Mills, feed plants and fertiliser packers fill open-mouth sacks of paper, jute or woven polypropylene, and have to close them while they stand on a moving conveyor. They need an industrial bag closing sewing machine: a head that hangs on a column beside the conveyor, takes in each sack's mouth at the front, sews it and lets it go at the rear.

The thread left between two sacks must be cut without the operator's help, and no finger may reach the place where this happens. No oil may get onto the sacks. The air is full of dust and lint, and the head works two shifts a day. Fitters must be able to match its speed to the conveyor on site without exchanging parts. It is a middle-priced machine, for buyers who mind stoppages more than price.

| Target or limit | Value |
|---|---|
| Number a year | 400 |
| Stitch | ISO 4915 type 401, length adjustable from 7.5 to 11 mm |
| Speed | 2,400 stitches a minute |
| Speed trim on site | at least 15% |
| Thickest seam | 28 plies of sack paper |
| Mouth let in under the raised presser | 11 mm thick |
| Mouth standing above the seam | 130 mm |
| Pressure on the sack | at least 70 N, adjustable |
| Mass | 50 kg at most |
| Size across the conveyor, along it, and high | 560 x 330 x 430 mm at most |
| Column | three M10 screws into the head's side: two level, 80 mm apart, the third 65 mm above, midway |
| Drive | 13 mm V-belt (SPA), running level above the head, from a 0.75 kW motor with an upright shaft |
| Threads | from cones above the head |

The designer's answer:

**Reaching round a standing sack**

The sack stands upright, so its mouth is an upright sheet moving past me. The needle must therefore lie level and pierce from one side, with the looper on the other. Everything that joins the two sides has to pass over the mouth. That makes the frame an upside-down U, open below. I put the seam 26 mm above the underside and the throat's roof at 183 mm or more. The oil tank behind starts at 180 mm, which leaves 154 mm above the seam.

The motor's shaft is upright, so I keep my shafts upright too: a crankshaft in the bed beside the column, and an upper shaft on the needle side, 199 mm away. They must turn exactly 1:1. A cross shaft with two pairs of bevel gears would do it, but it needs four gears shimmed for backlash and two more bearing seats in the roof. A toothed belt under the top cover needs two equal 40-tooth pulleys and one roller on an eccentric stud. I estimate a peak torque of 15 Nm at the needle crank. On a pitch radius of 31.8 mm that is 15 / 0.0318 = 470 N, so I take a 20 mm belt of high-torque grade.

For the speed trim, a set of loose pulleys would mean exchanging parts. I split the V-pulley instead, and screw the upper half down a 1.5 mm thread. Shut, the belt runs at 108 mm; four turns open, at 90 mm. A lock screw finds a flat every half turn, which is a step of about 2.3 mm in diameter.

**Needle, looper and their tenth of a millimetre**

I work the drive out at 2,750 turns a minute (288 rad/s), to have something in hand over 2,400. The needle's stroke is 56 mm: its point draws back 30 mm in front of the throat plate and goes 26 mm behind it. The 10 mm bar weighs 0.17 kg, and alone pulls 0.17 x 0.028 x 288² x (1 + 28/88) = 520 N. With connection, pins and rod I estimate 1.1 kN at the crank pin. That load hangs 40 mm below the middle of the lower needle bearing. The 20 mm shaft sees 1,100 x 40 / 785 = 56 MPa. Even three times that, for the notch at the clamped crank, is 168 MPa, and case-hardened 16MnCr5 stands about 400 MPa in reversed bending.

The needle's blade is 2.5 mm thick. With 45 mm free it buckles at about π² x 210,000 x 1.92 / (4 x 45²) = 490 N, leaving out its groove. Whether 28 plies stay well below that has to be tried.

The looper needs two motions: a long one across the seam, and a small one to pass the needle on alternate sides. Its bar slides and rocks in the same two bushes. An eccentric of 7.2 mm throw, through a 22 mm arm and a 40 mm arm, gives about 2 x 7.2 x 40/22 = 26 mm of stroke. A second eccentric in a fork does the rocking. The looper should pass the needle with about 0.1 mm of air. So the needle crank is clamped on a plain shaft and can be timed freely, and a hardened guard backs the needle. I fix that guard to the housing. Rocking it with the needle would support it for longer, but would need another drive.

The thread lever has the same eccentric and ball rod as the looper, so one design of each serves both. It swings 19 degrees each way, and its eye travels about 60 mm.

**Feeding, pressing and cutting**

A bearing on a crank pin in the crankshaft's end lifts the feed dog; an eccentric of 2.2 mm throw moves it rearward. Exchangeable eccentrics would give only fixed stitch lengths. I let the rod's stud slide in an arc slot of the rocker instead. The rocker's arm to the dog is 70 mm, and the rod's lever changes from about 50 to 23 mm. That gives 2 x 2.2 x 70/50 = 6.2 mm to about 13 mm. The bar's tilt as it lifts narrows this to roughly 6.5 to 12.5 mm. The slot's centre is the eccentric's, so shifting the stud does not move the dog's middle position.

Each presser spring gives 9.1 N/mm x 21 mm = 191 N. The foot's spring acts 41 mm from the pivot and the foot 98 mm, so the foot presses with 80 N on the raised dog and 77 N on the plate. Threaded regulators change it.

A triggered cutter would need a sensor and a power supply of its own. A knife rocked once a turn from the looper's shaft needs neither, provided the chain comes to it. A bent guide leads the leaving sack behind the plate's face, which draws the chain down a V-notch into a 4 mm slot and across the knives. The spring behind the moving knife presses with 12.5 N/mm x 7.6 mm = 95 N. A guard behind the edges alone would leave a way in beside the pivot, and one of 11 mm from below. So the knife guard reaches 31 mm further, round the pivot, and its lower end is bent forward under the knives.

**Oil on one side of a wall**

Two shifts at this speed are too much for an oil can, yet the sacks run a few millimetres from the feed. I divide the housing. The rooms of needle drive and looper drive are closed, fed by a pump with four jets and sucked empty into a 0.5 l tank. The room of looper and feed is open below and gets no oil: its bearings are sealed or dry. Lint drops out through holes in the bed cover.

**Making 400 a year**

The housing is sand-cast iron. Aluminium would be lighter, but 50 kg does not demand it, and iron is stiffer between needle and looper. Casting asks for walls of 8 to 9 mm, draft, and 3 mm of stock on machined faces. Front cover and door are cast aluminium. The cover carries the front bushes of both rock shafts, so two dowels place it.

Flat covers and guides are laser-cut sheet, bent where needed. Shafts, eccentrics and pins are turned, case-hardened and ground. Most levers and rods are C45, milled with inside corners of 3.5 mm or more; the presser's foot, foot lever and bracket are investment cast. The rods that run on oiled steel are bronze. Dog and looper are 42CrMo4, the knives O1 tool steel, all hardened.

I buy bearings, bushes, seals, belts, toothed pulleys, pump, tank, needle, ball joints, the presser's catch pin and screws.

Assembly starts with bushes and seals in the housing. Rock shafts, needle drive, fork and pump go in from the front. Both upright shafts then drop through them from above, and the belt follows. Feed and looper come from below, cutter from the rear. Then follow plate, needle and presser unit, the front cover with the thread parts, and last the pulley, door and bed cover.

**What it meets**

- Stitch length: met, about 6.5 to 12.5 mm for 7.5 to 11. Type 401: the paths of needle and looper suit it, but loop forming is to be tested with thread.
- 2,400 stitches a minute, 28 plies and the 0.75 kW motor: to be tested.
- Speed trim: met, 108/90 = 1.2, so 20% for 15%.
- Raised presser: missed on the catch pin, with 10.9 mm for 11, and not shown even with the handle on its stop. The chaining section clears the plate by 12.7 mm, but the raised teeth of the dog by only 11.2 mm for 11; the foot clears the plate by 13.5 mm. An error of 0.1 mm at the stop moves the section 0.1 x 98/23 = 0.4 mm, so the stop must be moved for more lift.
- Mouth above the seam: met, 154 mm for 130.
- Pressure: met, 77 to 80 N for 70. If a spring is weak, two turns of the regulator add 3 x 9.1 x 41/98 = 11 N.
- Mass and size: met, 41 kg of 50, and 507 x 293 x 387 mm of 560 x 330 x 430.
- Column: met, three M10 holes, two level and 80 mm apart, the third 65 mm above, midway. V-belt: met, the groove for the 13 mm belt lies above the top cover. Threads from above: met, through two tubes.
- Thread cut unaided: provided for; whether the guide brings every chain to the knives is to be tested.
- Fingers at the knives: met at the chain's way in, 4 mm wide, and straight behind the edges, where a sheet guard has the same slot. From below, the guard's floor leaves 1.2 mm to the housing under the edges. From the side, 151.2 - 144.8 = 6.4 mm stays open between guard and fixed knife; whether that keeps every finger out is to be tested. Lint will gather on the floor; trials must show how often to clear it.
- No oil on the sacks, and dust over two shifts: provided for, to be tested.
- 400 a year: the processes suit it. Price: not costed, which has to be done before release.

The weak spots stay open. The gap between looper and needle has no margin and depends on careful setting; how far play and heat shift it must be measured. The lift handle takes about (235 x 41 + 252 x 60) / 213 = 116 N. Held by hand alone, the foot would snap shut on fingers if the hand slipped. So an 8 mm catch pin, kept in the presser's bracket, goes in behind the lifted lever. It carries 116 x 213 / 34 = 730 N, which bends it with 730 x 7 / 50 = 100 MPa. The operator must put it in with the other hand, and can forget it, so a catch that engages by itself must replace it. The foot sinks 0.3 mm onto the pin, which leaves 10.9 mm above the dog's teeth. That misses the 11 mm, so the catch's place must move with the stop. The wire guards on the foot fence the needle only from the front. A sheet guard must also close the needle's path from above, below and behind, which will make threading slower. This need is missed. The needle's head comes to 25 mm from the plate, and the lifted foot swings 12 mm back into the same space. So I have to work out a fixed sheet and one on the foot that slide past each other, with a way in for the thread. The knives run without oil and are wear parts, whose life is still to be found by trial.

Under the lifted foot a finger still reaches the needle, so a switch must stop the motor when the foot rises above the thickest seam. This need is missed too. The switching point depends on how thick 28 plies are under the foot, and the drive's run-down decides whether a brake is needed; both have to be measured. I release the head only when this switch, the needle's sheet guard, the new catch and the higher lift are in, and a test finger reaches neither the knives nor, with the foot down, the needle. The model still lacks all four.

design.py (build123d, millimetres) builds the pieces and their assembly, and ends with product, the parts list, where each made piece names the folder of its shop programs. Part 1 of 4:

FILE: design.py
"""Bag closing sewing head: one needle, two threads, double chain stitch, with chain cutter.

x runs along the needle (the throat plate's face is x = 0), y along the feed, z along the shafts."""
from collections import namedtuple
from math import asin, atan2, cos, degrees, hypot, radians, sin, sqrt, tan

from build123d import *


RIGHT, LEFT, REAR, FRONT, UP, DOWN = (1, 0, 0), (-1, 0, 0), (0, 1, 0), (0, -1, 0), (0, 0, 1), (0, 0, -1)
PITCH = {3: 0.5, 4: 0.7, 5: 0.8, 6: 1, 8: 1.25, 10: 1.5}
CLEARANCE = {4: 4.5, 5: 5.5, 6: 6.6}
PLAY, END_PLAY, TIGHT, PIN_FIT, CORNER = 0.04, 0.2, 0.03, 0.015, 5.5


def polar(r, angle, centre=(0, 0)):
    return centre[0] + r * cos(radians(angle)), centre[1] + r * sin(radians(angle))


# Housing and covers
NOSE_X, THROAT_X, SIDE_X, BED_Z, TOP_Z = -341, -98.5, 115, 4, 325
HEAD_REAR, BED_REAR, KNIFE_PAD_Y, PRESSER_PAD_Y = 88, 135, 140, 90
PARTING_Y, DRAFT, STOCK, WALL = 32, 1, 3, 9
FLANGE_Y, FACE_Y, SEAT_Y, SHEET = -7, -20, -4.5, 2
BLOCK_X, BLOCK_Z, SILL_Z = 39, 60, 24
HEAD_EDGE = [(-253.5, 120, 6), (-302, 120, 8)]
THROAT_EDGE = [(THROAT_X, 0, 4), (THROAT_X, 110, 30), (-95, 183, 5), (0, 193, 3)]
COVER_SCREWS = [(-332.5, 8.5), (-199, 8.5), (-107, 9), (-107, 105), (-103, 181), (8, 139.5), (106.5, 139.5),
                (106.5, 216), (106.5, 289), (0, 289), (-102, 289), (-212, 289), (-231, 186.5), (-244, 121), (-320, 68)]
COVER_STOCK, HOLLOW_Y = 2.5, -12.5
COVER_HOLLOW = [(-166, 72, 8), (-122, 72, 8), (-122, 212, 8), (-30, 218, 8), (-30, 270, 8), (-166, 270, 8)]  # at the back
DOWELS = [(-320, 54), (108, 302)]
DOWEL_SLOT = [polar(side, degrees(atan2(DOWELS[1][1] - DOWELS[0][1], DOWELS[1][0] - DOWELS[0][0])), DOWELS[1]) for side in (-0.5, 0.5)]
TOP_SCREWS_FRONT, TOP_SCREWS_REAR = [(-202, -9), (-31, -9), (108, -9)], [(-202, 101), (-103, 123), (107, 126)]
BED_SCREWS = [(28, 0), (104, 0), (107.5, 127.5), (38, 132.5)]
MOUNTS = [(30, 100), (110, 100), (70, 165)]  # three M10 holes for the column
OIL_HOLE = (88, 52)
HINGE, HINGE_SEAT, KNUCKLE, DOOR_SWEEP, DOOR_WALL, DOOR_SWING = (-12, 42), (33, 62), 8, 87, 4, 137.5
BOLT_D, BOLT_L, BOLT_BEVEL = 8, 24.5, 40
LATCH, LATCH_KNOB_Z, LATCH_TRAVEL, LATCH_FLOOR, LATCH_BOLT_Z = (12.5, -13.5), 189.5, 8, 159, 183

# Drive
SHAFT, CRANK, UPPER, FLAT = 20, (41, 64), (-157, 40), 1
FLOOR_Z, BEARING_D, BEARING_W, RETAINER_R = 286, 42, 12, 27
BEARING_Z = FLOOR_Z - BEARING_W - 0.1
CRANK_END, UPPER_END, CRANK_BOSS_Z, UPPER_BOSS_Z = 18.5, 59, 58, 81
BEARING_SEAT, CRANK_JOURNAL, UPPER_JOURNAL = SHAFT + 0.01, CRANK_BOSS_Z + 1, UPPER_BOSS_Z + 1  # the seat is k5
NEEDLES_D, NEEDLES_L, KEY, KEY_DEPTH = 26, 20, 6, 3.5
SPROCKET_Z, SPROCKET_TEETH, SPROCKET_HUB, BELT_PITCH, BELT_W = 290, 40, 8, 5, 20
ROLLER_BORE, ROLLER_D, ROLLER_W, ROLLER_OFFSET, ROLLER_THROW = 20, 47, 20.6, 23.5, 2.5
BELT_Z = SPROCKET_Z + SPROCKET_HUB + 2.5 + BELT_W / 2
ROLLER_Z, ROLLER_SEAT = BELT_Z - ROLLER_W / 2, FLOOR_Z + 1.5
KEY_L, KEY_Z = 20, SPROCKET_Z + 10.5
BELT_SPAN = hypot(CRANK[0] - UPPER[0], CRANK[1] - UPPER[1])
BELT_ANGLE = degrees(atan2(CRANK[1] - UPPER[1], CRANK[0] - UPPER[0]))
ROLLER = polar(ROLLER_OFFSET, BELT_ANGLE + 90, polar(BELT_SPAN / 2, BELT_ANGLE, UPPER))
ROLLER_SCREW = (ROLLER[0] + ROLLER_THROW, ROLLER[1])
HUB, HUB_RIM = 11, 6  # of the eccentrics
# V-pulley for a 13 mm SPA belt, ISO 4183 datum width 11: 108 mm shut, 90 mm four turns open; the groove has 36 degrees, as on adjustable pulleys
PULLEY_Z, PULLEY_D, PULLEY_H, PULLEY_ROOT, PULLEY_SPLIT, PULLEY_THREAD = 331, 123, 40, 74, 11.5, 40
LOCK_FLAT, LOCK_ANGLE = 1.2, -50
PULLEY_CONE = round((PULLEY_D - PULLEY_ROOT) / 2 * tan(radians(18)), 1)

# Oil
# The pump feeds four jets from the tank at 1 bar, and sucks the two closed rooms empty again. The open room of looper and feed gets no oil: its bearings are sealed or run dry.
# The front cover and the threads that reach the oil go on with sealant, in place of seals of their own
PUMP_SPAN, PUMP_ANGLE, PUMP_TEETH, PUMP_BELT_W, PUMP_PULLEY_Z = 70, 35.5, 24, 9, 243
PUMP, PUMP_W, PUMP_Y, PUMP_Z, PUMP_H = polar(PUMP_SPAN, PUMP_ANGLE, UPPER), 42, 104, 204, 46
PUMP_SCREWS = [(PUMP[0] + side * 33, PUMP_Z + PUMP_H / 2) for side in (-1, 1)]
PUMP_PORTS = [(PUMP[0] + side * (PUMP_W / 2 + 5), PUMP[1] + y, PUMP_Z + z) for side in (-1, 1) for z in (8, 38) for y in (-10, 5)]
TANK, TANK_D, TANK_Z, TANK_H = (-45, 190), 84, 180, 110
TANK_SCREWS = [(TANK[0] + side * 18, 306) for side in (-1, 1)]
TANK_PAD = (TANK[0] - 28, 270, TANK[0] + 28, 317)
TANK_PORTS = [(TANK[0] + TANK_D / 2 + 5, TANK[1], TANK_Z + z) for z in (10, TANK_H - 10)]
GLANDS, GLAND_M, OIL_TUBE, CLIP, CLIP_Y, CLIP_SPAN = [(14, 218), (14, 254)], 12, 4, (-123.5, 92.5), 10, 11
BREATHER = (86, 260)  # it lets filtered air into the closed rooms as the pump sucks them empty

# Needle drive
NEEDLE_Y, NEEDLE_Z, NEEDLE_D, NEEDLE_L, NEEDLE_TIP = 40, 26, 2.5, 64, -30
NEEDLE_THROW, NEEDLE_ROD, ROD_Z, ROD_W, BAR_D, BAR_L, BAR_END = 28, 88, 46, 12, 10, 280, -103
PIN_X = UPPER[0] - NEEDLE_THROW
WRIST_X = PIN_X - NEEDLE_ROD
BAR_BUSHES, GUIDE_X, GUIDE_Y, GUIDE_Z, GUIDE_SPAN, GUIDE_SCREW_Z = (-326, -131), WRIST_X + NEEDLE_THROW, 54, 59, 60, 75
GUARD_THREAD, CRANK_W, CONNECTION_W = 30, 18, 16

# Thread lever and looper, each rocked by an eccentric through a ball rod
ROCK_SHAFT, ROCK_BODY, ROCK_BUSH_L, LEVER_AXIS, ROCKER = 12, 16, 10, (-206, 117), (86, 212)
FRONT_BUSH_Y, LEVER_BUSH_Y, ROCKER_BUSH_Y = 3, 62.2, 123  # their inner ends
LEVER_SEAT_Y, LEVER_SHAFT_Y, ROCKER_SHAFT_Y, LOOPER_ARM_Y, LOOPER_ARM_W, DRIVE_ARM_BACK, DRIVE_ARM_W = 63, 72, 152, 18.3, 13, 22, 14
DRIVE_D, DRIVE_W, DRIVE_THROW, BALL_ROD, DRIVE_ARM = 40, 26, 7.2, 45, 22
BALL_BORE, BALL_D, BALL_W, RACE_D, RACE_W, BALL_EYE = 8, 15.88, 12, 19, 9, 25  # ISO 12240-1 series K, a hardened ball in bronze
LEVER_DRIVE_Z, LOOPER_DRIVE_Z = 123.5, 246
LEVER_ARM_ANGLE = 90 - degrees(asin((UPPER[0] + DRIVE_THROW - BALL_ROD - LEVER_AXIS[0]) / DRIVE_ARM))
ROCKER_ARM_ANGLE = 90 - degrees(asin((CRANK[0] - DRIVE_THROW + BALL_ROD - ROCKER[0]) / DRIVE_ARM))
LEVER_BALL, ROCKER_BALL = polar(DRIVE_ARM, LEVER_ARM_ANGLE, LEVER_AXIS), polar(DRIVE_ARM, ROCKER_ARM_ANGLE, ROCKER)
LEVER_L, LEVER_ANGLE, LEVER_Y, TAKE_UP_L, SLIT, HUB_W = 91, 248.5, -11.2, 42, 1.6, 8.3
LOOPER_BAR, LOOPER_BAR_D, LOOPER_BAR_L, LOOPER_ARM, LOOPER_LINK, LOOPER_BUSHES = (48, 30), 10, 108, 40, 26, (93.5, 121)
LOOPER_BOSS_Z, LINK_PIN, LINK_EYE = 89, 8, 12.5
LOOPER_PIN = polar(LOOPER_ARM, ROCKER_ARM_ANGLE + 90, ROCKER)
LOOPER_BALL_Z = LOOPER_PIN[1] - sqrt(LOOPER_LINK ** 2 - (LOOPER_PIN[0] - LOOPER_BAR[0]) ** 2)
LOOPER_Z = LOOPER_BALL_Z - 22 - LOOPER_BAR_L
LOOPER_REACH, BLADE_X, BLADE_Y, BLADE_H, BLADE_T, LOOPER_SCREWS = 38, -41.5, 9.3, 4, 2.4, (-15, -24)
BLADE_POINT, BLADE_TAPER, BLADE_EYE, THREAD_GROOVE = 0.4, 14, 3.5, 1.5  # the eye is still 3 mm beyond the needle when the needle's point comes down to it
CAM_D, AVOID_THROW, AVOID_Z, AVOID_W, FORK_Z, FORK_T, FORK_ROLLER_D = 30, 2.6, 138, 42, 141, 8, 36
FORK_L = hypot(CRANK[0] - LOOPER_BAR[0], CRANK[1] - LOOPER_BAR[1])
FORK_ANGLE = degrees(atan2(CRANK[1] - LOOPER_BAR[1], CRANK[0] - LOOPER_BAR[0]))
AVOID_CENTRE = polar(AVOID_THROW, FORK_ANGLE + 180, CRANK)
GUARD_SCREWS, GUARD_Z, GUARD_T = [(72, 18), (84, 18)], 29, 6
# Slit hubs: bore, radius, half width and reach of the lug, screw and its place
Clamp = namedtuple("Clamp", "bore radius half reach screw at")
LEVER_CLAMP, ARM_CLAMP = Clamp(ROCK_SHAFT, 11, 7, 19, 4, 14.5), Clamp(ROCK_BODY, 12, 8, 21, 6, 15.5)
CRANK_CLAMP, BAR_CLAMP = Clamp(SHAFT, 16, 16, 37, 6, 14.5), Clamp(BAR_D, 8, 8, 13, 5, 8.8)

# Feed
LIFT_THROW, LIFT_Z, LIFT_ROLLER, STITCH_THROW, STITCH_PHASE, STITCH_Z, STITCH_W = 1.2, 8.2, 30, 2.2, 167, 31.5, 8.5
LIFT_CENTRE, FEED_BEARING_D, FEED_BEARING_W, FEED_ROD_Z = polar(LIFT_THROW, 180, CRANK), 42, 7, 30
FEED_PIVOT, FEED_ARM, FEED_ROD, FEED_BAR_Z, FEED_T = (92, 110), 70, 46, 8, 10
FEED_PIN = (FEED_PIVOT[0] - FEED_ARM, FEED_PIVOT[1])
FEED_TOP, FEED_FLOAT = FEED_BAR_Z + FEED_T, 0.1
STITCH_CENTRE = polar(STITCH_THROW, STITCH_PHASE, CRANK)
STITCH_SET, STITCH_LONG, STITCH_SHORT, STITCH_SLOT = 74, 60, 86, 8  # places of the stud for 8, 12.5 and 6.5 mm, and its slot
STUD = polar(FEED_ROD, STITCH_SET, STITCH_CENTRE)
DOG_RISE, DOG_ROW, DOG_SLOT, DOG_PITCH, DOG_END, DOG_SCREWS = 1.5, 3.6, 5.6, 3, 68, [(15, 61), (15, 72)]
DOG_ROWS = [(NEEDLE_Z - 8.5, 20), (NEEDLE_Z, 56), (NEEDLE_Z + 8.5, 20)]  # z and front end
PLATE_T, PLATE_SEAT, PLATE_SCREWS = 4, 70.5, [(5, NEEDLE_Z), (133.5, 11), (133.5, 60)]

# Chain cutter
# The guide leads the leaving sack behind the plate's face. So its chain is drawn down the V-notch into a slot that is too narrow for a finger, and crosses the knives 9 mm deep.
CHAIN_SLOT, CHAIN_SLOT_Y, PLATE_END, CHAIN_GUIDE, CHAIN_GUIDE_ANGLE, CHAIN_GUIDE_L = 4, 90, 160, (-15.5, 171), -30, 76
CHAIN_GUIDE_HOLES = [(-32, -13), (-32, -31)]
CHAIN_GUIDE_SCREWS = [polar(v, CHAIN_GUIDE_ANGLE + 90, polar(u, CHAIN_GUIDE_ANGLE, CHAIN_GUIDE)) for u, v in CHAIN_GUIDE_HOLES]
KNIFE_PIVOT, KNIFE_T, KNIFE_ARM, KNIFE_TAIL, KNIFE_LINK, KNIFE_OVERLAP, KNIFE_BEVEL = (32, NEEDLE_Z + CHAIN_SLOT / 2), 4.8, 18, 37, 178, 0.4, 60
KNIFE_TIP, KNIFE_HEEL, KNIFE_SCREWS = -27.5, -16, [(14, 45), (36, 45)]
KNIFE_PIVOT_L, KNIFE_BUSH_D, KNIFE_FLANGE, KNIFE_SHIM = 25, 10, 1, 1  # the knife rocks on a dry bush, and its spring presses on the flange through a shim
KNIFE_PIN = polar(KNIFE_ARM, ROCKER_ARM_ANGLE + 90, ROCKER)
TAIL_PIN = (KNIFE_PIVOT[0] + KNIFE_TAIL, KNIFE_PIN[1] - KNIFE_LINK)
KNIFE_COVER_SCREWS, KNIFE_GUARD_SCREWS = [(44, 90), (44, 180), (108, 90), (108, 180)], [(20, 86), (20, 98)]

# Presser
PRESSER_PIVOT, LEVER_BACK, FOOT_PIN, FOOT_LIFT, LOST_MOTION = (-42, 162), -50, (-13, 64), 6.9, 0.8
PRESSER_SPRINGS, SPRING_FITTED, REGULATOR_M, HANDLE_L = [(121, 35), (102, NEEDLE_Z)], 54, 14, 160
PRESSER_Z, BRACKET_SCREWS, LIFT_STOP = 21.7, [(-142, 82), (-118, 63)], polar(26, 180 - FOOT_LIFT - degrees(asin(12.5 / 26)), PRESSER_PIVOT)
BRACKET_DOWELS, SOCKET, SOCKET_DEPTH = [(-142, 63), (-118, 82)], 8, 6
CATCH_HOLE, CATCH_PARK = polar(36, 180 - FOOT_LIFT + degrees(asin(12.6 / 36)), PRESSER_PIVOT), (-95, 145)  # the catch pin locks the lifted foot lever in the one, and is kept in the other
HANDLE_ROOT, HANDLE_M = (PRESSER_PIVOT[0] - 40, PRESSER_PIVOT[1], 33.3), 12
DEFLECTOR_SCREWS, WIRE_Z, WIRE_Y, WIRE_X = [(-120, 110), (-120, 126)], (19, 33), (17, 31), -25

# Thread path
TENSIONERS, TENSION_PINS = [(-181, 214), (-15, 252)], (145, 25)
TUBE_HOLDERS, TUBE_LEANS, TUBE_BELOW, TUBE_Y, TUBE_D, TUBE_L = [(-209, 265), (16, 314)], (11, -19), (33, 45), -31, 12, 120
GUIDE_PAD_Y, GUIDE_SCREWS, TAKE_UP_SCREW = -24, [(-177, 181), (16.5, 257.5)], (88, 257.5)
LEVER_COVER_SCREWS, PLUG = [(-249.5, 64.5), (-176, 117), (-163.5, 63)], (-226, 39)
SUPPORTS, SUPPORT_Y, SUPPORT_SCREW_Z, RODS_Y, RODS_Z, ROD_D = (-275, -149), -19, 48.5, -38, (24.5, 36.5), 5
STRIKE_OFF_X, U_ROD, U_HOLDER_X, U_Y, CORD_EYE_X, STRIP_SCREW = -184.5, (-13, 100), -238, -27, -133, (-107, 27)
LOOPER_EYES = [(28, 200), (22, 136.5)]  # before and after the take-up lever, which draws up a bight between them as the looper goes back


# ---------------------------------------------------------------- features

Hole = namedtuple("Hole", "kind d at along depth through pitch head", defaults=(False, 0, 0))


def drilled(d, at, along, depth, through=True, head=0):
    return Hole("drill", d, at, along, depth, through, head=head)


def reamed(d, at, along, depth, through=True, head=0):
    return Hole("ream", d, at, along, depth, through, head=head)


def tapped(d, at, along, depth, through=False, pitch=0):
    return Hole("tap", d, at, along, depth, through, pitch or PITCH[d])


def spot_face(d, at, along, depth):
    return Hole("flat", d, at, along, depth)


def set_screw_hole(d, centre, along, outer, bore):
    """Tapped from the radius outer into a bore about centre."""
    return Hole("set", d, tuple(Vector(centre) - Vector(along) * outer), along, outer - sqrt(max(bore ** 2 - d ** 2, 0)) / 2, True, PITCH[d], outer - bore / 2)


def thread(d, start, end, pitch=0):
    """An outside thread on the z axis, from its free end."""
    return Hole("male", d, (0, 0, start), UP if end > start else DOWN, abs(end - start), pitch=pitch or PITCH[d])


def pilot(h):
    """Diameter and full depth of the drill that makes a hole."""
    d = {"tap": h.d - h.pitch, "set": h.d - h.pitch, "ream": h.d - 0.2}.get(h.kind, h.d)
    return round(d, 2), h.depth + (0 if h.through else {"tap": 2 * h.pitch, "ream": 1}.get(h.kind, 0))


def finished(builder, *holes):
    """Cuts the holes. The piece keeps its table of holes, and its shape without them as .blank."""
    blank, cutters = builder.part, []
    for h in (h for h in holes if h.kind != "male"):
        d, deep = pilot(h)
        side = [(0, -0.5), (h.head / 2 + 0.5, -0.5), (h.d / 2, (h.head - h.d) / 2)] if h.head and h.kind in ("drill", "ream") else [(0, -0.5), (h.d / 2, -0.5)]
        end = [(h.d / 2, h.depth), (0, h.depth)] if h.through or h.kind in ("flat", "bore") else [(h.d / 2, h.depth), (d / 2, h.depth), (d / 2, deep), (0, deep + d / 2 * tan(radians(20)) * (d <= 25))]
        section = Face(Wire.make_polygon([(r, 0, z) for r, z in dict.fromkeys(side + end)]))
        cutters.append(at(h.at, h.along) * Solid.revolve(section, 360, Axis.Z))
    if cutters:
        add(cutters, mode=Mode.SUBTRACT)
    part = builder.part
    part.blank, part.holes = blank, holes
    return part


class Outline(BaseSketchObject):
    """A polygon; a corner (u, v, radius) is rounded."""

    def __init__(self, *corners, mode=Mode.ADD):
        face = Face(Wire.make_polygon([c[:2] for c in corners]))
        for u, v, radius in (c for c in corners if len(c) > 2):
            face = face.fillet_2d(radius, [face.vertices().sort_by_distance((u, v, 0))[0]])
        super().__init__(face if face.normal_at().Z > 0 else -face, mode=mode)


class Panel(Outline):
    """A rectangle from (u0, v0) to (u1, v1)."""

    def __init__(self, u0, v0, u1, v1, radius=0, mode=Mode.ADD):
        super().__init__(*[(u, v, radius)[:3 if radius else 2] for u, v in ((u0, v0), (u1, v0), (u1, v1), (u0, v1))], mode=mode)


class Disc(BaseSketchObject):
    def __init__(self, centre, radius, mode=Mode.ADD):
        super().__init__(Pos(*centre) * Face(Wire.make_circle(radius)), mode=mode)


class Arm(BaseSketchObject):
    """Two round ends joined by their tangents."""

    def __init__(self, a, ra, b, rb, mode=Mode.ADD):
        way = degrees(atan2(b[1] - a[1], b[0] - a[0]))
        side = 90 - degrees(asin((ra - rb) / hypot(b[0] - a[0], b[1] - a[1])))
        p = [polar(ra, way + t, a) for t in (side, 180, -side)] + [polar(rb, way + t, b) for t in (-side, 0, side)]
        edges = [Edge.make_three_point_arc(*p[:3]), Edge.make_line(p[2], p[3]), Edge.make_three_point_arc(*p[3:]), Edge.make_line(p[5], p[0])]
        super().__init__(Face(Wire(edges)), mode=mode)


def at(origin, z=UP, x=None):
    return Plane(origin, x_dir=x or (RIGHT if abs(z[0]) < 0.9 else REAR), z_dir=z).location


def level(z):
    return Plane.XY.offset(z)


def face_on(y):
    """The x-z plane at y; it extrudes toward the front."""
    return Plane.XZ.offset(-y)


def side_on(x):
    return Plane.YZ.offset(x)


def upright(xy, z, angle=0):
    return Pos(*xy, z) * Rot(Z=angle)


def facing(xz, y, angle=0):
    """A place whose z points to the front, turned by angle as seen from there."""
    return at((xz[0], y, xz[1]), FRONT) * Rot(Z=angle)


def block(x0, x1, y0, y1, z0, z1, mode=Mode.ADD):
    add(Solid.make_box(x1 - x0, y1 - y0, z1 - z0, Plane((x0, y0, z0))), mode=mode)


def boss(d, origin, along, length, mode=Mode.ADD):
    add(Solid.make_cylinder(d / 2, length, Plane(at(origin, along))), mode=mode)


def turned(*corners, centre=(0, 0)):
    """Revolves the corners (diameter, z) about an upright axis."""
    with BuildSketch(Plane.XZ) as section:
        Outline(*[(d / 2, z) for d, z in corners])
    revolve(Pos(*centre) * section.sketch, Axis((*centre, 0), UP))


def drafted(builder, y0, y1, taper=DRAFT, mode=Mode.ADD):
    """Draws a sketch of (x, z) from y0 to y1; it narrows as it goes."""
    drawn = [Solid.extrude_taper(face, (0, 0, abs(y1 - y0)), taper) for face in builder.sketch.faces()]
    add([face_on(y0).location * (s if y1 < y0 else s.mirror(Plane.XY)) for s in drawn], mode=mode)

def blend(builder, radius=CORNER):
    """Rounds the upright inside corners of a milled piece."""
    def inside(edge):
        return sum(builder.part.is_inside(edge.center() + Vector(polar(0.2, a))) for a in range(5, 360, 10)) > 19

    fillet([e for e in builder.edges().filter_by(Axis.Z) if inside(e)], radius)


def chamfered(d, z0, z1, c=0.5):
    return [(d - 2 * c, z0), (d, z0 + c), (d, z1 - c), (d - 2 * c, z1)]


def folded(flat, thickness, radius, bends):
    """Folds a flat sketch along the lines x = const of bends, (x, angle); the part left of the first stays flat."""
    place, start = Location(), -500
    for x, angle in [*bends, (500, 0)]:
        half = radians(abs(angle)) * (radius + 0.38 * thickness) / 2
        leg = Solid.extrude(flat.face(), (0, 0, thickness)) & Solid.make_box(x - half - start, 1000, thickness, Plane((start, -500, 0)))
        add(place * leg)
        if angle:
            axis = Axis((x - half, 0, thickness + radius), FRONT) if angle > 0 else Axis((x - half, 0, -radius), REAR)
            add(place * Solid.revolve(leg.faces().sort_by(Axis.X)[-1], abs(angle), axis))
            place *= Pos(axis.position) * Rot(Y=-angle) * Pos(-axis.position) * Pos(X=-2 * half)
            start = x + half


# ---------------------------------------------------------------- castings

HOUSING_OUTLINE = [(NOSE_X - STOCK, 0, 4), *THROAT_EDGE, (0, BED_Z - STOCK), (SIDE_X + STOCK, BED_Z - STOCK), (SIDE_X + STOCK, TOP_Z + STOCK), (-213, TOP_Z + STOCK),
                   *HEAD_EDGE, (NOSE_X - STOCK, 44, 4)]

def housing_outside():
    """The housing's outer form as cast, parted in the middle of the handle."""
    side, bed = SIDE_X + STOCK, BED_Z - STOCK
    with BuildPart() as p:
        with BuildSketch(mode=Mode.PRIVATE) as profile:
            Outline(*HOUSING_OUTLINE)
        for y in (-STOCK, BED_REAR):
            drafted(profile, PARTING_Y, y)
        with BuildSketch(level(-10)):  # the back falls toward the nose
            Outline((-350, 64), (-252, 66, 20), (-211, 108, 20), (-104, 132, 60), (0, BED_REAR), (0, 150), (-350, 150))
        extrude(amount=350, mode=Mode.SUBTRACT)
        with BuildSketch(side_on(-350)):  # room for the presser
            Outline((HEAD_REAR, -10), (HEAD_REAR, 141, 6), (145, 165), (145, -10))
        extrude(amount=300, mode=Mode.SUBTRACT)
        with BuildSketch(mode=Mode.PRIVATE) as sill:  # block under the door
            Outline((PLATE_T - STOCK, bed), (side, bed), (side, BLOCK_Z + 0.5), (BLOCK_X - 2.5, BLOCK_Z + 0.5), (BLOCK_X - 2.5, HINGE_SEAT[0] + 3), (BLOCK_X, HINGE_SEAT[0]),
                    (BLOCK_X, SILL_Z + 0.5, 3), (PLATE_T - STOCK, SILL_Z + 0.5))
        drafted(sill, PARTING_Y, FACE_Y)
        with BuildSketch(side_on(0)):
            Outline((FACE_Y - 1, SILL_Z - 5), (FACE_Y + 7, SILL_Z + 1), (FACE_Y - 1, SILL_Z + 1))
        extrude(amount=BLOCK_X + 0.5, mode=Mode.SUBTRACT)
        with BuildSketch(face_on(PARTING_Y), mode=Mode.PRIVATE) as handle:
            Outline((-318.5, 80), (-305, 257, 10), (-212, 313), (-212, 100))
            Outline((-285, 112), (-285, 246, 6), (-218, 285), (-245, 112), mode=Mode.SUBTRACT)
        for way in (FRONT, REAR):
            extrude(handle.sketch, 12.5, dir=way, taper=3)
        for y, way in ((PARTING_Y - 12.5, 1), (PARTING_Y + 12.5, -1)):
            fillet([e for e in p.edges() if abs(e.center().Y - y) < 0.01 and abs(e.start_point().Y - y) < 0.01 and e.center().X < -215
                    and e.center().Z > 130 and (e.center().X < -255 or e.center().Z > 250)], 4)
        with BuildSketch(mode=Mode.PRIVATE) as pad:  # for presser and deflector
            Panel(-156, 52, -102, 134, 4)
        drafted(pad, HEAD_REAR - 2, PRESSER_PAD_Y + STOCK, 3)
        with BuildSketch(mode=Mode.PRIVATE) as pads:  # for cutter and oil tank
            Outline((2.5, 3.5, 3), (47, 3.5, 3), (47, 54, 4), (22, 54, 4), (22, 68, 4), (2.5, 68, 3))
            Disc(ROCKER, 13)
            Panel(*TANK_PAD, 5)
        drafted(pads, BED_REAR - 4, KNIFE_PAD_Y + STOCK, 3)
    return p.part


def housing_rooms():
    """The cored rooms for needle drive, belt, looper and feed, with their bosses"""
    side, rear = SIDE_X - WALL, BED_REAR - 8
    with BuildPart() as p:
        with BuildSketch(face_on(rear)):
            Outline((-304, WALL), (-108, WALL), (-108, 191), (WALL, 203), (WALL, 136), (side, 136), (side, FLOOR_Z - 10), (-214, FLOOR_Z - 10), (-246, 111), (-297, 111), (-304, 98))
            Outline((-211, FLOOR_Z + STOCK), (side, FLOOR_Z + STOCK), (side, TOP_Z + 10), (-202.5, TOP_Z + 10))
            for centre in COVER_SCREWS + DOWELS:
                Disc(centre, 6.5 if centre[1] == 216 else 8, mode=Mode.SUBTRACT)
            offset(amount=-3)
            offset(amount=3)
        extrude(amount=rear + 10)
        with BuildSketch(level(-10)):
            Outline((-350, 56), (-248, 58, 10), (-206, 101, 12), (-103, 124, 50), (0, rear), (0, 150), (-350, 150))
        extrude(amount=350, mode=Mode.SUBTRACT)
        with BuildSketch(side_on(-350)):
            Outline((HEAD_REAR - 8, -10), (HEAD_REAR - 8, 147, 10), (145, 174), (145, -10))
        extrude(amount=260, mode=Mode.SUBTRACT)
        with BuildSketch(level(-5)):  # looper and feed room, open below
            Panel(WALL, WALL, side, rear + 1, 8)
        extrude(amount=129)
        with BuildSketch(face_on(20)):  # doorway
            Outline((20, SILL_Z + 2, 4), (BLOCK_X - 2, SILL_Z + 2, 4), (BLOCK_X - 2, BLOCK_Z + 1, 3), (side, BLOCK_Z + 1, 4), (side, 124, 4), (-5, 124), (-5, 36), (20, 36, 3))
        extrude(amount=30)
        with BuildSketch(side_on(-5)):  # window behind the throat plate and the door's side
            Disc(HINGE, DOOR_SWEEP + 2.5)
            Panel(-10, 36, 53, 140, mode=Mode.INTERSECT)
            Outline((12, -5), (125, -5), (125, 44, 4), (95, 44, 4), (95, 87, 6), (12, 87))
            Panel(110, 18, 150, 34)  # way for the chain
        extrude(amount=22)
        boss(2 * (NEEDLE_THROW + 13.5), (*UPPER, ROD_Z - 3), UP, ROD_W + 6)  # the raw walls stand back from the eyes of needle rod and ball rod
        block(side - 5, side + 2.5, CRANK[1] - RACE_W, CRANK[1] + RACE_W, ROCKER_BALL[1] - 7.5, ROCKER_BALL[1] + 10)
        cut = dict(mode=Mode.SUBTRACT)
        for shaft in (CRANK, UPPER):
            boss(66, (*shaft, FLOOR_Z - 19), UP, 12, **cut)
        boss(38, (*CRANK, CRANK_BOSS_Z), UP, 70, **cut)
        block(CRANK[0] - 4, CRANK[0] + 8, CRANK[1], rear + 2, 84, 125, **cut)
        boss(38, (*UPPER, UPPER_BOSS_Z), UP, 23, **cut)
        block(UPPER[0], -100, UPPER[1] - 19, HEAD_REAR, 87, 98, **cut)
        block(CLIP[0] - 10.5, -100, CLIP_Y, UPPER[1], 87, 98, **cut)
        boss(28, (*LOOPER_BAR, LOOPER_BOSS_Z), UP, 40, **cut)
        boss(28, (BAR_BUSHES[1] - 1, NEEDLE_Y, NEEDLE_Z - 0.5), RIGHT, 30, **cut)
        block(BAR_BUSHES[1] - 1, -100, NEEDLE_Y - 6, NEEDLE_Y + 6, 0, NEEDLE_Z, **cut)
        boss(28, (LEVER_AXIS[0], LEVER_SEAT_Y - STOCK, LEVER_AXIS[1]), REAR, 30, **cut)
        boss(28, (ROCKER[0], ROCKER_BUSH_Y + 1.5, ROCKER[1]), REAR, 10, **cut)
        for x, z in PUMP_SCREWS:
            boss(16, (x, PUMP_Y - 2, z), REAR, 26, **cut)
        for x in (GUIDE_X - GUIDE_SPAN / 2, GUIDE_X + GUIDE_SPAN / 2):
            boss(16, (x, GUIDE_Y - 2, GUIDE_SCREW_Z), REAR, 35, **cut)
        boss(22, (*ROLLER_SCREW, FLOOR_Z - 16), UP, 8, **cut)
        for centre in TOP_SCREWS_REAR:
            boss(18, (*centre, FLOOR_Z), UP, 55, **cut)
        for y, z in MOUNTS:
            boss(24, (SIDE_X - 29, y, z), RIGHT, 25, **cut)
        with BuildSketch(level(FEED_TOP + 17)):
            Outline((FEED_PIVOT[0] - 10, FEED_PIVOT[1] - 10, 10), (side + 2, FEED_PIVOT[1] - 10), (side + 2, rear + 2), (FEED_PIVOT[0] - 10, rear + 2))
        extrude(amount=26, **cut)
        with BuildSketch(level(GUARD_Z - STOCK)):
            Outline((GUARD_SCREWS[0][0] - 7, 5), (GUARD_SCREWS[0][0] - 7, 25, 6.5), (GUARD_SCREWS[1][0] + 7, 25, 6.5), (GUARD_SCREWS[1][0] + 7, 5))
        extrude(amount=21, **cut)
    return p.part


# Milled faces: the way each looks, its level, and the rectangle that it covers on the two other axes
HOUSING_FACES = [(FRONT, 0, (-350, -10, -50, 335)), (FRONT, 0, (-50, BLOCK_Z + 2, 125, 335)), (REAR, PRESSER_PAD_Y, (-160, 48, -98, 137)),
                 (REAR, KNIFE_PAD_Y, (0, 0, 50, 70)), (REAR, KNIFE_PAD_Y, (70, 196, 102, 228)), (REAR, KNIFE_PAD_Y, TANK_PAD), (UP, TOP_Z, (-220, -5, 125, 140)),
                 (DOWN, BED_Z, (-5, -25, 125, 145)), (RIGHT, SIDE_X, (-25, 0, 145, 330)), (LEFT, NOSE_X, (-5, -2, 70, 55)),
                 (LEFT, PLATE_T, (-20, 0, 150, PLATE_SEAT))]


def milled(way, height, area):
    """Cuts away all that stands above a milled face."""
    k = [abs(v) for v in way].index(1)
    spans = [area[::2], area[1::2]]
    spans.insert(k, sorted((height, height + 12 * way[k])))
    block(*spans[0], *spans[1], *spans[2], mode=Mode.SUBTRACT)


def make_housing():
    def front(xz, y=0):
        return xz[0], y, xz[1]

    with BuildPart() as p:
        add(housing_outside())
        add(housing_rooms(), mode=Mode.SUBTRACT)
        for face in HOUSING_FACES:
            milled(*face)
        with BuildSketch(face_on(0)):  # seat of the door's hinge
            Arm((BLOCK_X - 6, HINGE_SEAT[0]), 6, (BLOCK_X - 6, HINGE_SEAT[1]), 6)
        extrude(amount=-FACE_Y, mode=Mode.SUBTRACT)
        guide_screws = [(GUIDE_X + s * GUIDE_SPAN / 2, GUIDE_SCREW_Z) for s in (-1, 1)]
        return finished(
            p, *[tapped(6, front(c), REAR, 13) for c in COVER_SCREWS], *[reamed(6 - PIN_FIT, front(c), REAR, 10, False) for c in DOWELS],
            *[spot_face(20, front(c, GUIDE_Y - 4), REAR, 4) for c in guide_screws], *[tapped(6, front(c, GUIDE_Y), REAR, 14, c[0] < -250) for c in guide_screws],
            spot_face(30, front(LEVER_AXIS, LEVER_SEAT_Y - STOCK), REAR, STOCK), reamed(16, front(LEVER_AXIS, LEVER_SEAT_Y), REAR, 11, False),
            reamed(16, front(ROCKER, BED_REAR - 13), REAR, 18), tapped(8, front(OIL_HOLE, FACE_Y), REAR, WALL - FACE_Y, True),
            *[tapped(6, front(c, PRESSER_PAD_Y), FRONT, 10, True) for c in BRACKET_SCREWS], *[reamed(6 - PIN_FIT, front(c, PRESSER_PAD_Y), FRONT, 10) for c in BRACKET_DOWELS],
            *[tapped(5, front(c, PRESSER_PAD_Y), FRONT, 10, True) for c in DEFLECTOR_SCREWS],
            tapped(6, front(KNIFE_PIVOT, KNIFE_PAD_Y), FRONT, 13, True), *[tapped(4, front(c, KNIFE_PAD_Y), FRONT, 8.5) for c in KNIFE_SCREWS],
            *[tapped(4, front(c, BED_REAR), FRONT, 8, c == KNIFE_COVER_SCREWS[1]) for c in KNIFE_COVER_SCREWS], *[tapped(4, front(c, BED_REAR), FRONT, 8, True) for c in KNIFE_GUARD_SCREWS],
            *[tapped(5, (*c, TOP_Z), DOWN, 10) for c in TOP_SCREWS_REAR],
            *[spot_face(68, (*c, FLOOR_Z + 12), DOWN, 12) for c in (CRANK, UPPER)],
            *[Hole("bore", BEARING_D, (*c, FLOOR_Z), DOWN, FLOOR_Z - BEARING_Z) for c in (CRANK, UPPER)],  # 6004 bearing
            *[spot_face(34, (*c, BEARING_Z), DOWN, 9) for c in (CRANK, UPPER)],
            *[tapped(4, (*polar(RETAINER_R, a, c), FLOOR_Z), DOWN, 8) for c in (CRANK, UPPER) for a in (90, 210, 330)],
            reamed(NEEDLES_D - TIGHT, (*CRANK, 136), DOWN, 136 - CRANK_BOSS_Z), reamed(NEEDLES_D - TIGHT, (*UPPER, UPPER_BOSS_Z + 23), DOWN, 23),  # HK2020 needle bearing
            *[spot_face(20, front(c, PUMP_Y - 2), REAR, 2) for c in PUMP_SCREWS], *[tapped(6, front(c, PUMP_Y), REAR, 12) for c in PUMP_SCREWS], tapped(4, front(CLIP, CLIP_Y), REAR, 9),
            *[tapped(6, front(c, KNIFE_PAD_Y), FRONT, 15, True) for c in TANK_SCREWS], *[tapped(GLAND_M, front(c, BED_REAR), FRONT, 8, True, 1.5) for c in [*GLANDS, BREATHER]],
            spot_face(31, (*ROLLER_SCREW, FLOOR_Z + STOCK), DOWN, FLOOR_Z + STOCK - ROLLER_SEAT), tapped(6, (*ROLLER_SCREW, ROLLER_SEAT), DOWN, 11.5),
            *[tapped(5, (*c, BED_Z), UP, 9.5) for c in BED_SCREWS], reamed(16, (*LOOPER_BAR, LOOPER_BOSS_Z), UP, 136 - LOOPER_BOSS_Z),
            spot_face(24, (*FEED_PIVOT, FEED_TOP + 17), UP, 3), tapped(8, (*FEED_PIVOT, FEED_TOP + 20), UP, 14.5),
            *[spot_face(17.5, (*c, GUARD_Z - STOCK), UP, STOCK) for c in GUARD_SCREWS], *[tapped(5, (*c, GUARD_Z), UP, 12) for c in GUARD_SCREWS],
            *[tapped(10, (SIDE_X, *c), LEFT, 20) for c in MOUNTS],
            tapped(GUARD_THREAD, (NOSE_X, NEEDLE_Y, NEEDLE_Z), RIGHT, 11, pitch=1.5),
            *[reamed(16, (x - 1, NEEDLE_Y, NEEDLE_Z), RIGHT, depth) for x, depth in zip(BAR_BUSHES, (23, THROAT_X + 1 - BAR_BUSHES[1]))],  # in line
            drilled(3, (NOSE_X + 14, NEEDLE_Y, NEEDLE_Z - 11.7), RIGHT, 23),  # vents and drains the bar guard
            *[tapped(5, (PLATE_T, *c), RIGHT, 9.5) for c in PLATE_SCREWS], tapped(8, (BLOCK_X, *HINGE), RIGHT, 15))


def front_cover_casting():
    top = TOP_Z + 2
    with BuildPart() as p:
        with BuildSketch(mode=Mode.PRIVATE) as flange:
            Outline((NOSE_X, 0.5, 6), *[(x - 0.5, z + 0.5, r) for x, z, r in THROAT_EDGE], (0, 131.5, 5), (SIDE_X, 131.5, 5), (SIDE_X, top), (-212.8, top),
                    *[(x + 0.5, z - 0.5, r) for x, z, r in HEAD_EDGE], (NOSE_X, 48, 6))
        drafted(flange, COVER_STOCK, FLANGE_Y, 2)
        with BuildSketch(mode=Mode.PRIVATE) as raised:  # raised face, open for the thread lever and the looper take-up
            Outline((-211.3, top - 0.5), (-246, 144, 6), (-184, 144, 6), (-184, 104, 4), (-175, 72, 20), (-168, 50, 20), (-160, 13, 4), (-192, 13, 3), (-192, 1.5, 3), (-157, 1.5, 3),
                    (-157, 15, 3), (-139, 15, 3), (-139, 35, 3), (-100, 35), (-100, 110), (-96.5, 185), (-3, 194.5), (-3, 206.5, 4), (21, 206.5, 3), (21, 247, 6), (100, 247, 6),
                    (100, 224, 4), (SIDE_X - 0.5, 224, 4), (SIDE_X - 0.5, top - 0.5))
            Arm(COVER_SCREWS[11], 9, (-240, 294), 9, mode=Mode.SUBTRACT)
            Arm(COVER_SCREWS[12], 9, (-250, 190), 9, mode=Mode.SUBTRACT)
            Panel(99, 281, 130, 308, 6, mode=Mode.SUBTRACT)
            Outline((-291, 1.5), (-282, 1.5), (-282, 13, 3), (-263, 13, 3), (-256, 40, 8), (-243, 57, 8), (-240, 88, 4), (-271, 88, 3), (-271, 110, 4), (-288, 110, 4), (-288, 88), (-291, 88))
        drafted(raised, FLANGE_Y, FACE_Y, 2)
        with BuildSketch(level(2)):  # ramp toward the nose
            Outline((-308, FLANGE_Y), (-290.5, FACE_Y), (-289, FACE_Y), (-289, FLANGE_Y))
        extrude(amount=85.5)
        with BuildSketch(face_on(FLANGE_Y)):  # the mouth of the throat flares
            Outline((-99.6, -20), (-99.6, 110), (-96.2, 184.5), (10, 195.4), (10, -20))
        flare = extrude(amount=14, taper=-45, mode=Mode.PRIVATE)
        add(flare & Solid.make_box(130, 30, 200, Plane((-133, -30, 20))), mode=Mode.SUBTRACT)
        with BuildSketch(mode=Mode.PRIVATE) as lugs:  # they guard the lever's eye
            Panel(-260, 1.5, -235, 12, 3)
            Panel(-225, 1.5, -207, 12, 3)
        drafted(lugs, FLANGE_Y, -30, 3)
        with BuildSketch(mode=Mode.PRIVATE) as pad:
            Panel(-185, 165, -166, 187, 3)
        drafted(pad, FACE_Y, GUIDE_PAD_Y, 3)
        with BuildSketch(mode=Mode.PRIVATE) as hollow:
            Outline(*COVER_HOLLOW)
        drafted(hollow, COVER_STOCK, HOLLOW_Y, 8, Mode.SUBTRACT)
        with BuildSketch(mode=Mode.PRIVATE) as bosses:
            with Locations(LEVER_AXIS, ROCKER):
                Circle(13)
        drafted(bosses, FLANGE_Y, FLANGE_Y - 3, 5)
    return p.part


COVER_FACES = [(REAR, 0, (-345, -2, 120, 330)), (UP, TOP_Z, (-216, -22, 118, 4))]
TENSION_PIN_PLACES = [polar(20, a, c) for a, c in zip(TENSION_PINS, TENSIONERS)]
STEM_Y = -11
STEM_SCREWS = [(TUBE_HOLDERS[0], RIGHT, 15), (TENSIONERS[0], RIGHT, 53), (TUBE_HOLDERS[1], DOWN, 11), (TENSIONERS[1], DOWN, 73)]

def make_front_cover():
    def face(xz, y=FACE_Y):
        return xz[0], y, xz[1]

    with BuildPart() as p:
        add(front_cover_casting())
        for side in COVER_FACES:
            milled(*side)
        with BuildSketch(face_on(SUPPORT_Y)):  # seats of the rod supports
            for x in SUPPORTS:
                Panel(x - 6.5, 6, x + 6.5, 62, 6)
        extrude(amount=3, mode=Mode.SUBTRACT)
        with BuildSketch(face_on(0)):
            Arm(DOWEL_SLOT[0], 3, DOWEL_SLOT[1], 3)
        extrude(amount=-FLANGE_Y, mode=Mode.SUBTRACT)
        stems = [(face(c, STEM_Y), way, far) for c, way, far in STEM_SCREWS]
        return finished(
            p, *[spot_face(13, face(c), REAR, SEAT_Y - FACE_Y) for c in COVER_SCREWS], *[drilled(6.6, face(c, SEAT_Y), REAR, -SEAT_Y) for c in COVER_SCREWS],
            reamed(6, face(DOWELS[0], 0), FRONT, -FLANGE_Y), *[reamed(16, face(c, 0), FRONT, 10) for c in (LEVER_AXIS, ROCKER)],
            spot_face(32, face(PLUG, FLANGE_Y - 3), REAR, 4), reamed(20, face(PLUG, 0), FRONT, -FLANGE_Y),
            *[drilled(8, face(c), REAR, 15, False) for c in TENSIONERS + TUBE_HOLDERS], *[reamed(4 - PIN_FIT, face(c), REAR, 9, False) for c in TENSION_PIN_PLACES],
            *[tapped(4, face(c), REAR, 8) for c in [*LEVER_COVER_SCREWS, TAKE_UP_SCREW]], tapped(5, face(GUIDE_SCREWS[0], GUIDE_PAD_Y), REAR, 10), tapped(5, face(GUIDE_SCREWS[1]), REAR, 9),
            *[tapped(4, (x, SUPPORT_Y, SUPPORT_SCREW_Z), REAR, 8) for x in SUPPORTS], *[tapped(4, face(c, 0), FRONT, -FLANGE_Y, True) for c in [STRIP_SCREW, *LOOPER_EYES]],
            *[tapped(5, (*c, TOP_Z), DOWN, 10) for c in TOP_SCREWS_FRONT],
            *[drilled(6.6, tuple(Vector(c) - Vector(way) * far), way, far - 16, False) for c, way, far in stems if far > 20],
            *[set_screw_hole(5, c, way, min(far, 16), 8) for c, way, far in stems],
            drilled(6.2, (-288, *U_ROD), RIGHT, 17), set_screw_hole(4, (-279.5, *U_ROD), DOWN, 10, 6), drilled(9, (*LATCH, 206.5), UP, 7, False))


def make_door():
    inner, edge, top, knuckle, above_pin = FACE_Y + DOOR_WALL, FLANGE_Y - 2.5, 204, BLOCK_X - 30 + END_PLAY, HINGE[1] + 9
    with BuildPart() as p:
        with BuildSketch(level(HINGE[1])):  # face with returned edges
            Outline((0, edge), (0, FACE_Y, 9), (SIDE_X - 0.5, FACE_Y, 5), (SIDE_X - 0.5, edge), (SIDE_X - 4.5, edge), (SIDE_X - 4.5, inner, 2), (DOOR_WALL, inner, 5), (DOOR_WALL, edge))
        extrude(amount=top - HINGE[1])
        block(BLOCK_X - 0.5, 120, -30, 0, 0, BLOCK_Z + 2.5, mode=Mode.SUBTRACT)
        block(-1, knuckle, -30, 0, 0, above_pin, mode=Mode.SUBTRACT)
        with BuildSketch(side_on(0)):  # side that shuts the looper room toward the throat
            Disc(HINGE, DOOR_SWEEP)
            Outline((-10, above_pin), (51, above_pin, 5), (51, 140), (-10, 140), mode=Mode.INTERSECT)
        extrude(amount=DOOR_WALL)
        boss(2 * KNUCKLE, (knuckle, *HINGE), RIGHT, BLOCK_X - END_PLAY - knuckle)
        block(knuckle, BLOCK_X - END_PLAY, FACE_Y + 2, HINGE[0], HINGE[1], HINGE[1] + KNUCKLE)
        block(SIDE_X - 6, SIDE_X - 0.5, FACE_Y, inner + 1, 175, top)
        for shift, mode in ((0, Mode.ADD), (DOOR_WALL, Mode.SUBTRACT)):  # flared lip, the grip
            with BuildSketch(side_on(10), mode=Mode.PRIVATE) as lip:
                Outline((FACE_Y + shift, 175), (FACE_Y - 12 + shift, 218), (FACE_Y + 2 * shift - 0.5, 218), (FACE_Y + 2 * shift + 0.5, 190))
            wedge = extrude(lip.sketch, SIDE_X - 10.5 - shift, mode=Mode.PRIVATE)
            add(wedge.split(Plane((41 + shift, FACE_Y + shift, 175), z_dir=(1, 1.75, 1))), mode=mode)
        block(3.5, 19, FACE_Y + 2.5, FLANGE_Y - 0.8, LATCH_FLOOR - 5, top)
        with BuildSketch(face_on(LATCH[1])):
            Arm((LATCH[0], LATCH_KNOB_Z - LATCH_TRAVEL + 1.5), 3.5, (LATCH[0], LATCH_KNOB_Z - 1.5), 3.5)
        extrude(amount=10, mode=Mode.SUBTRACT)
        return finished(p, reamed(10, (knuckle, *HINGE), RIGHT, 30), drilled(BOLT_D + 0.2, (*LATCH, top), DOWN, top - LATCH_FLOOR, False))


# ---------------------------------------------------------------- sheet covers and guides

def through_sheet(d, centres, thickness=SHEET, head=0):
    return [drilled(d, (*c, thickness), DOWN, thickness, head=head) for c in centres]


def make_belt_cover():
    with BuildPart() as p:
        with BuildSketch():
            Outline((-211.5, FACE_Y + 0.5, 4), (SIDE_X, FACE_Y + 0.5, 4), (SIDE_X, BED_REAR - 1, 4), (0, BED_REAR - 1), (-104, 131, 60), (-211.5, 107, 4))
            for d, centres in ((5.5, TOP_SCREWS_FRONT + TOP_SCREWS_REAR), (24, [CRANK]), (9, [(TENSIONERS[1][0], STEM_Y)])):
                with Locations(*centres):
                    Circle(d / 2, mode=Mode.SUBTRACT)
        extrude(amount=SHEET)
        return finished(p)


def stitch_slot(centre, width, beyond):
    SlotArc(CenterArc(centre, FEED_ROD, STITCH_LONG - beyond, STITCH_SHORT - STITCH_LONG + 2 * beyond, mode=Mode.PRIVATE), width, mode=Mode.SUBTRACT)


def make_bed_cover():
    with BuildPart() as p:
        with BuildSketch():
            Outline((5, -8, 3), (56, -8, 3), (56, FACE_Y, 3), (SIDE_X, FACE_Y, 3), (SIDE_X, BED_REAR + 3, 3), (5, BED_REAR + 3, 3))
            with Locations((26, 36)), GridLocations(11, 11, 3, 4):  # lint falls out
                Circle(3.5, mode=Mode.SUBTRACT)
            stitch_slot(STITCH_CENTRE, 6, 0)  # the key reaches the stud's screw here; a hole marks each stitch length
            with Locations(*[polar(FEED_ROD + 9, a, STITCH_CENTRE) for a in (STITCH_LONG, STITCH_SET, STITCH_SHORT)]):
                Circle(2, mode=Mode.SUBTRACT)
        extrude(amount=4)
        return finished(p, *[drilled(5.5, (*c, 0), UP, 4, head=11.2) for c in BED_SCREWS])


def make_lever_cover():
    with BuildPart() as p:
        with BuildSketch():
            Outline((-228, 136, 4), (-169, 136, 4), (-169, 103, 4), (-184, 103, 2), (-175, 72, 2), (-158, 72, 4), (-158, 50, 4), (-169, 50, 2), (-169, 42, 2),
                    (-259, 42, 2), (-259, 88, 4), (-195, 88.5, 5), (-195, 103, 5), (-228, 103, 4))
            Disc(PLUG, 16, mode=Mode.SUBTRACT)
            Disc(LEVER_AXIS, 7, mode=Mode.SUBTRACT)
            with Locations(*LEVER_COVER_SCREWS):
                Circle(4.5 / 2, mode=Mode.SUBTRACT)
        extrude(amount=SHEET)
        return finished(p)


def make_take_up_cover():
    with BuildPart() as p:
        with BuildSketch():
            Panel(5.5, 221, 97, 267.5, 7)
            Disc(GUIDE_SCREWS[1], 5.5 / 2, mode=Mode.SUBTRACT)
            Disc(TAKE_UP_SCREW, 4.5 / 2, mode=Mode.SUBTRACT)
        extrude(amount=SHEET)
        return finished(p)


def make_deflector():
    with BuildPart() as p:
        with BuildSketch():
            Outline((-130, 135, 2), (-24, 135, 2), (-24, 100, 2), (-30, 100, 1), (-30, 105, 1.9), (-34, 105, 1.9), (-34, 46), (-37, 42, 1), (-49, 51, 2), (-49, 100, 2), (-130, 100, 2))
            with Locations(*DEFLECTOR_SCREWS):
                Circle(5.5 / 2, mode=Mode.SUBTRACT)
        extrude(amount=SHEET)
        return finished(p)


def make_bearing_retainer():
    with BuildPart() as p:
        with BuildSketch():
            Circle(33)
            Circle(18, mode=Mode.SUBTRACT)
            with PolarLocations(RETAINER_R, 3, start_angle=90):
                Circle(4.5 / 2, mode=Mode.SUBTRACT)
        extrude(amount=SHEET)
        return finished(p)


def bent(builder, flat, thickness, bends):
    folded(flat.sketch, thickness, thickness, bends)
    part = finished(builder)
    part.flat, part.thickness, part.bends = flat.sketch, thickness, bends
    return part


def make_thread_guide():
    with BuildSketch() as flat:
        Panel(-20, -5.5, 38, 5.5, 3)
        Arm((-14, 0), 2.75, (4, 0), 2.75, mode=Mode.SUBTRACT)
        Disc((33.5, 0), 1.75, mode=Mode.SUBTRACT)
    with BuildPart() as p:
        return bent(p, flat, 1.5, [(25, 90)])


def make_needle_guide():
    with BuildSketch() as flat:
        Panel(-6, -5.5, 66, 5.5, 2)
        Circle(4.5 / 2, mode=Mode.SUBTRACT)
        with Locations((10, 0), (61, 0)):
            Circle(1.75, mode=Mode.SUBTRACT)
    with BuildPart() as p:
        return bent(p, flat, 1.5, [(18, -48)])


def make_knife_cover():
    left, right = KNIFE_COVER_SCREWS[0][0], KNIFE_COVER_SCREWS[2][0]
    creases, taken = [52.5, 75.5, 121, 144], 43.5
    with BuildSketch() as flat:
        Outline((38, 74, 3), (creases[1] + 5, 74, 2), (creases[1] + 5, 10, 4), (creases[2] - 5, 10, 4), (creases[2] - 5, 74, 2), (158, 74, 3), (158, 232, 3), (38, 232, 3))
        with Locations(*[(x if x == left else right + taken, z) for x, z in KNIFE_COVER_SCREWS]):
            Circle(2.5, mode=Mode.SUBTRACT)
    with BuildPart() as p:
        return bent(p, flat, 1.5, list(zip(creases, (-90, 90, 90, -90))))


def make_knife_guard():  # its slot passes the chain, but no finger; it reaches round the knives' pivot, and its floor lies under them
    slot, side, floor = 73.7, -36, 89
    with BuildSketch() as flat:
        Outline((-18, -4.5, 2), (30, -4.5, 2), (30, side, 2), (floor + 10.2, side, 2), (floor + 10.2, 15.5, 2), (-18, 15.5, 2))
        Disc((slot + NEEDLE_Z - KNIFE_PIVOT[1], KNIFE_GUARD_SCREWS[0][0] - KNIFE_PIVOT[0]), 8, mode=Mode.SUBTRACT)
        Arm((slot, 5.5), CHAIN_SLOT / 2, (slot, 20), CHAIN_SLOT / 2, mode=Mode.SUBTRACT)
        with Locations(*[(KNIFE_GUARD_SCREWS[0][1] - z, 0) for _, z in KNIFE_GUARD_SCREWS]):
            Circle(4.5 / 2, mode=Mode.SUBTRACT)
    with BuildPart() as p:
        return bent(p, flat, 1.5, [(10, 90), (25, -90), (floor, -90)])


def make_chain_guide():
    with BuildSketch() as flat:
        Outline((-40, -39, 4), (-25, -39, 4), (-25, -16, 8), (-9, 0, 3), (43, 0, 5), (43, CHAIN_GUIDE_L, 5), (-13, CHAIN_GUIDE_L, 4), (-40, 0, 10))
        with Locations(*CHAIN_GUIDE_HOLES):
            Circle(5.5 / 2, mode=Mode.SUBTRACT)
    with BuildPart() as p:
        return bent(p, flat, SHEET, [(0, -90)])


# ---------------------------------------------------------------- drive

CRANK_FLATS = [STITCH_Z + STITCH_W + HUB / 2, AVOID_Z + AVOID_W + HUB / 2, LOOPER_DRIVE_Z - DRIVE_W - HUB / 2, PULLEY_Z + 17]
UPPER_FLATS = [LEVER_DRIVE_Z + DRIVE_W + HUB / 2, PUMP_PULLEY_Z + SPROCKET_HUB / 2]


def main_shaft(start, end, flats, *holes):
    """A ground shaft with two DIN 471 grooves at the bearing, a DIN 6885 keyway for the sprocket and a flat under each set screw"""
    groove = ((BEARING_SEAT, 0), (19, 0), (19, 1.3), (SHAFT, 1.3))
    grooves = [(d, BEARING_Z - dz) for d, dz in groove[::-1]] + [(d, BEARING_Z + BEARING_W + dz) for d, dz in groove]
    ends = chamfered(SHAFT, start, end, 1)
    with BuildPart() as p:
        turned((0, start), *ends[:2], *grooves, *ends[2:], (0, end))
        for z in flats:
            block(-10, 10, -12, FLAT - SHAFT / 2, z - 5, z + 5, mode=Mode.SUBTRACT)
        with BuildSketch(face_on(KEY_DEPTH - SHAFT / 2)):
            with Locations((0, KEY_Z)):
                SlotOverall(KEY_L, KEY, 90)
        extrude(amount=KEY, mode=Mode.SUBTRACT)
        return finished(p, *holes)


def make_crankshaft():  # a crank pin in its lower end carries the roller that lifts the dog
    return main_shaft(CRANK_END, PULLEY_Z + PULLEY_H + 1, CRANK_FLATS, reamed(10 - TIGHT, (*polar(LIFT_THROW, 180), CRANK_END), UP, 20.5, False))


def make_upper_shaft():
    return main_shaft(UPPER_END, SPROCKET_Z + 32, UPPER_FLATS)
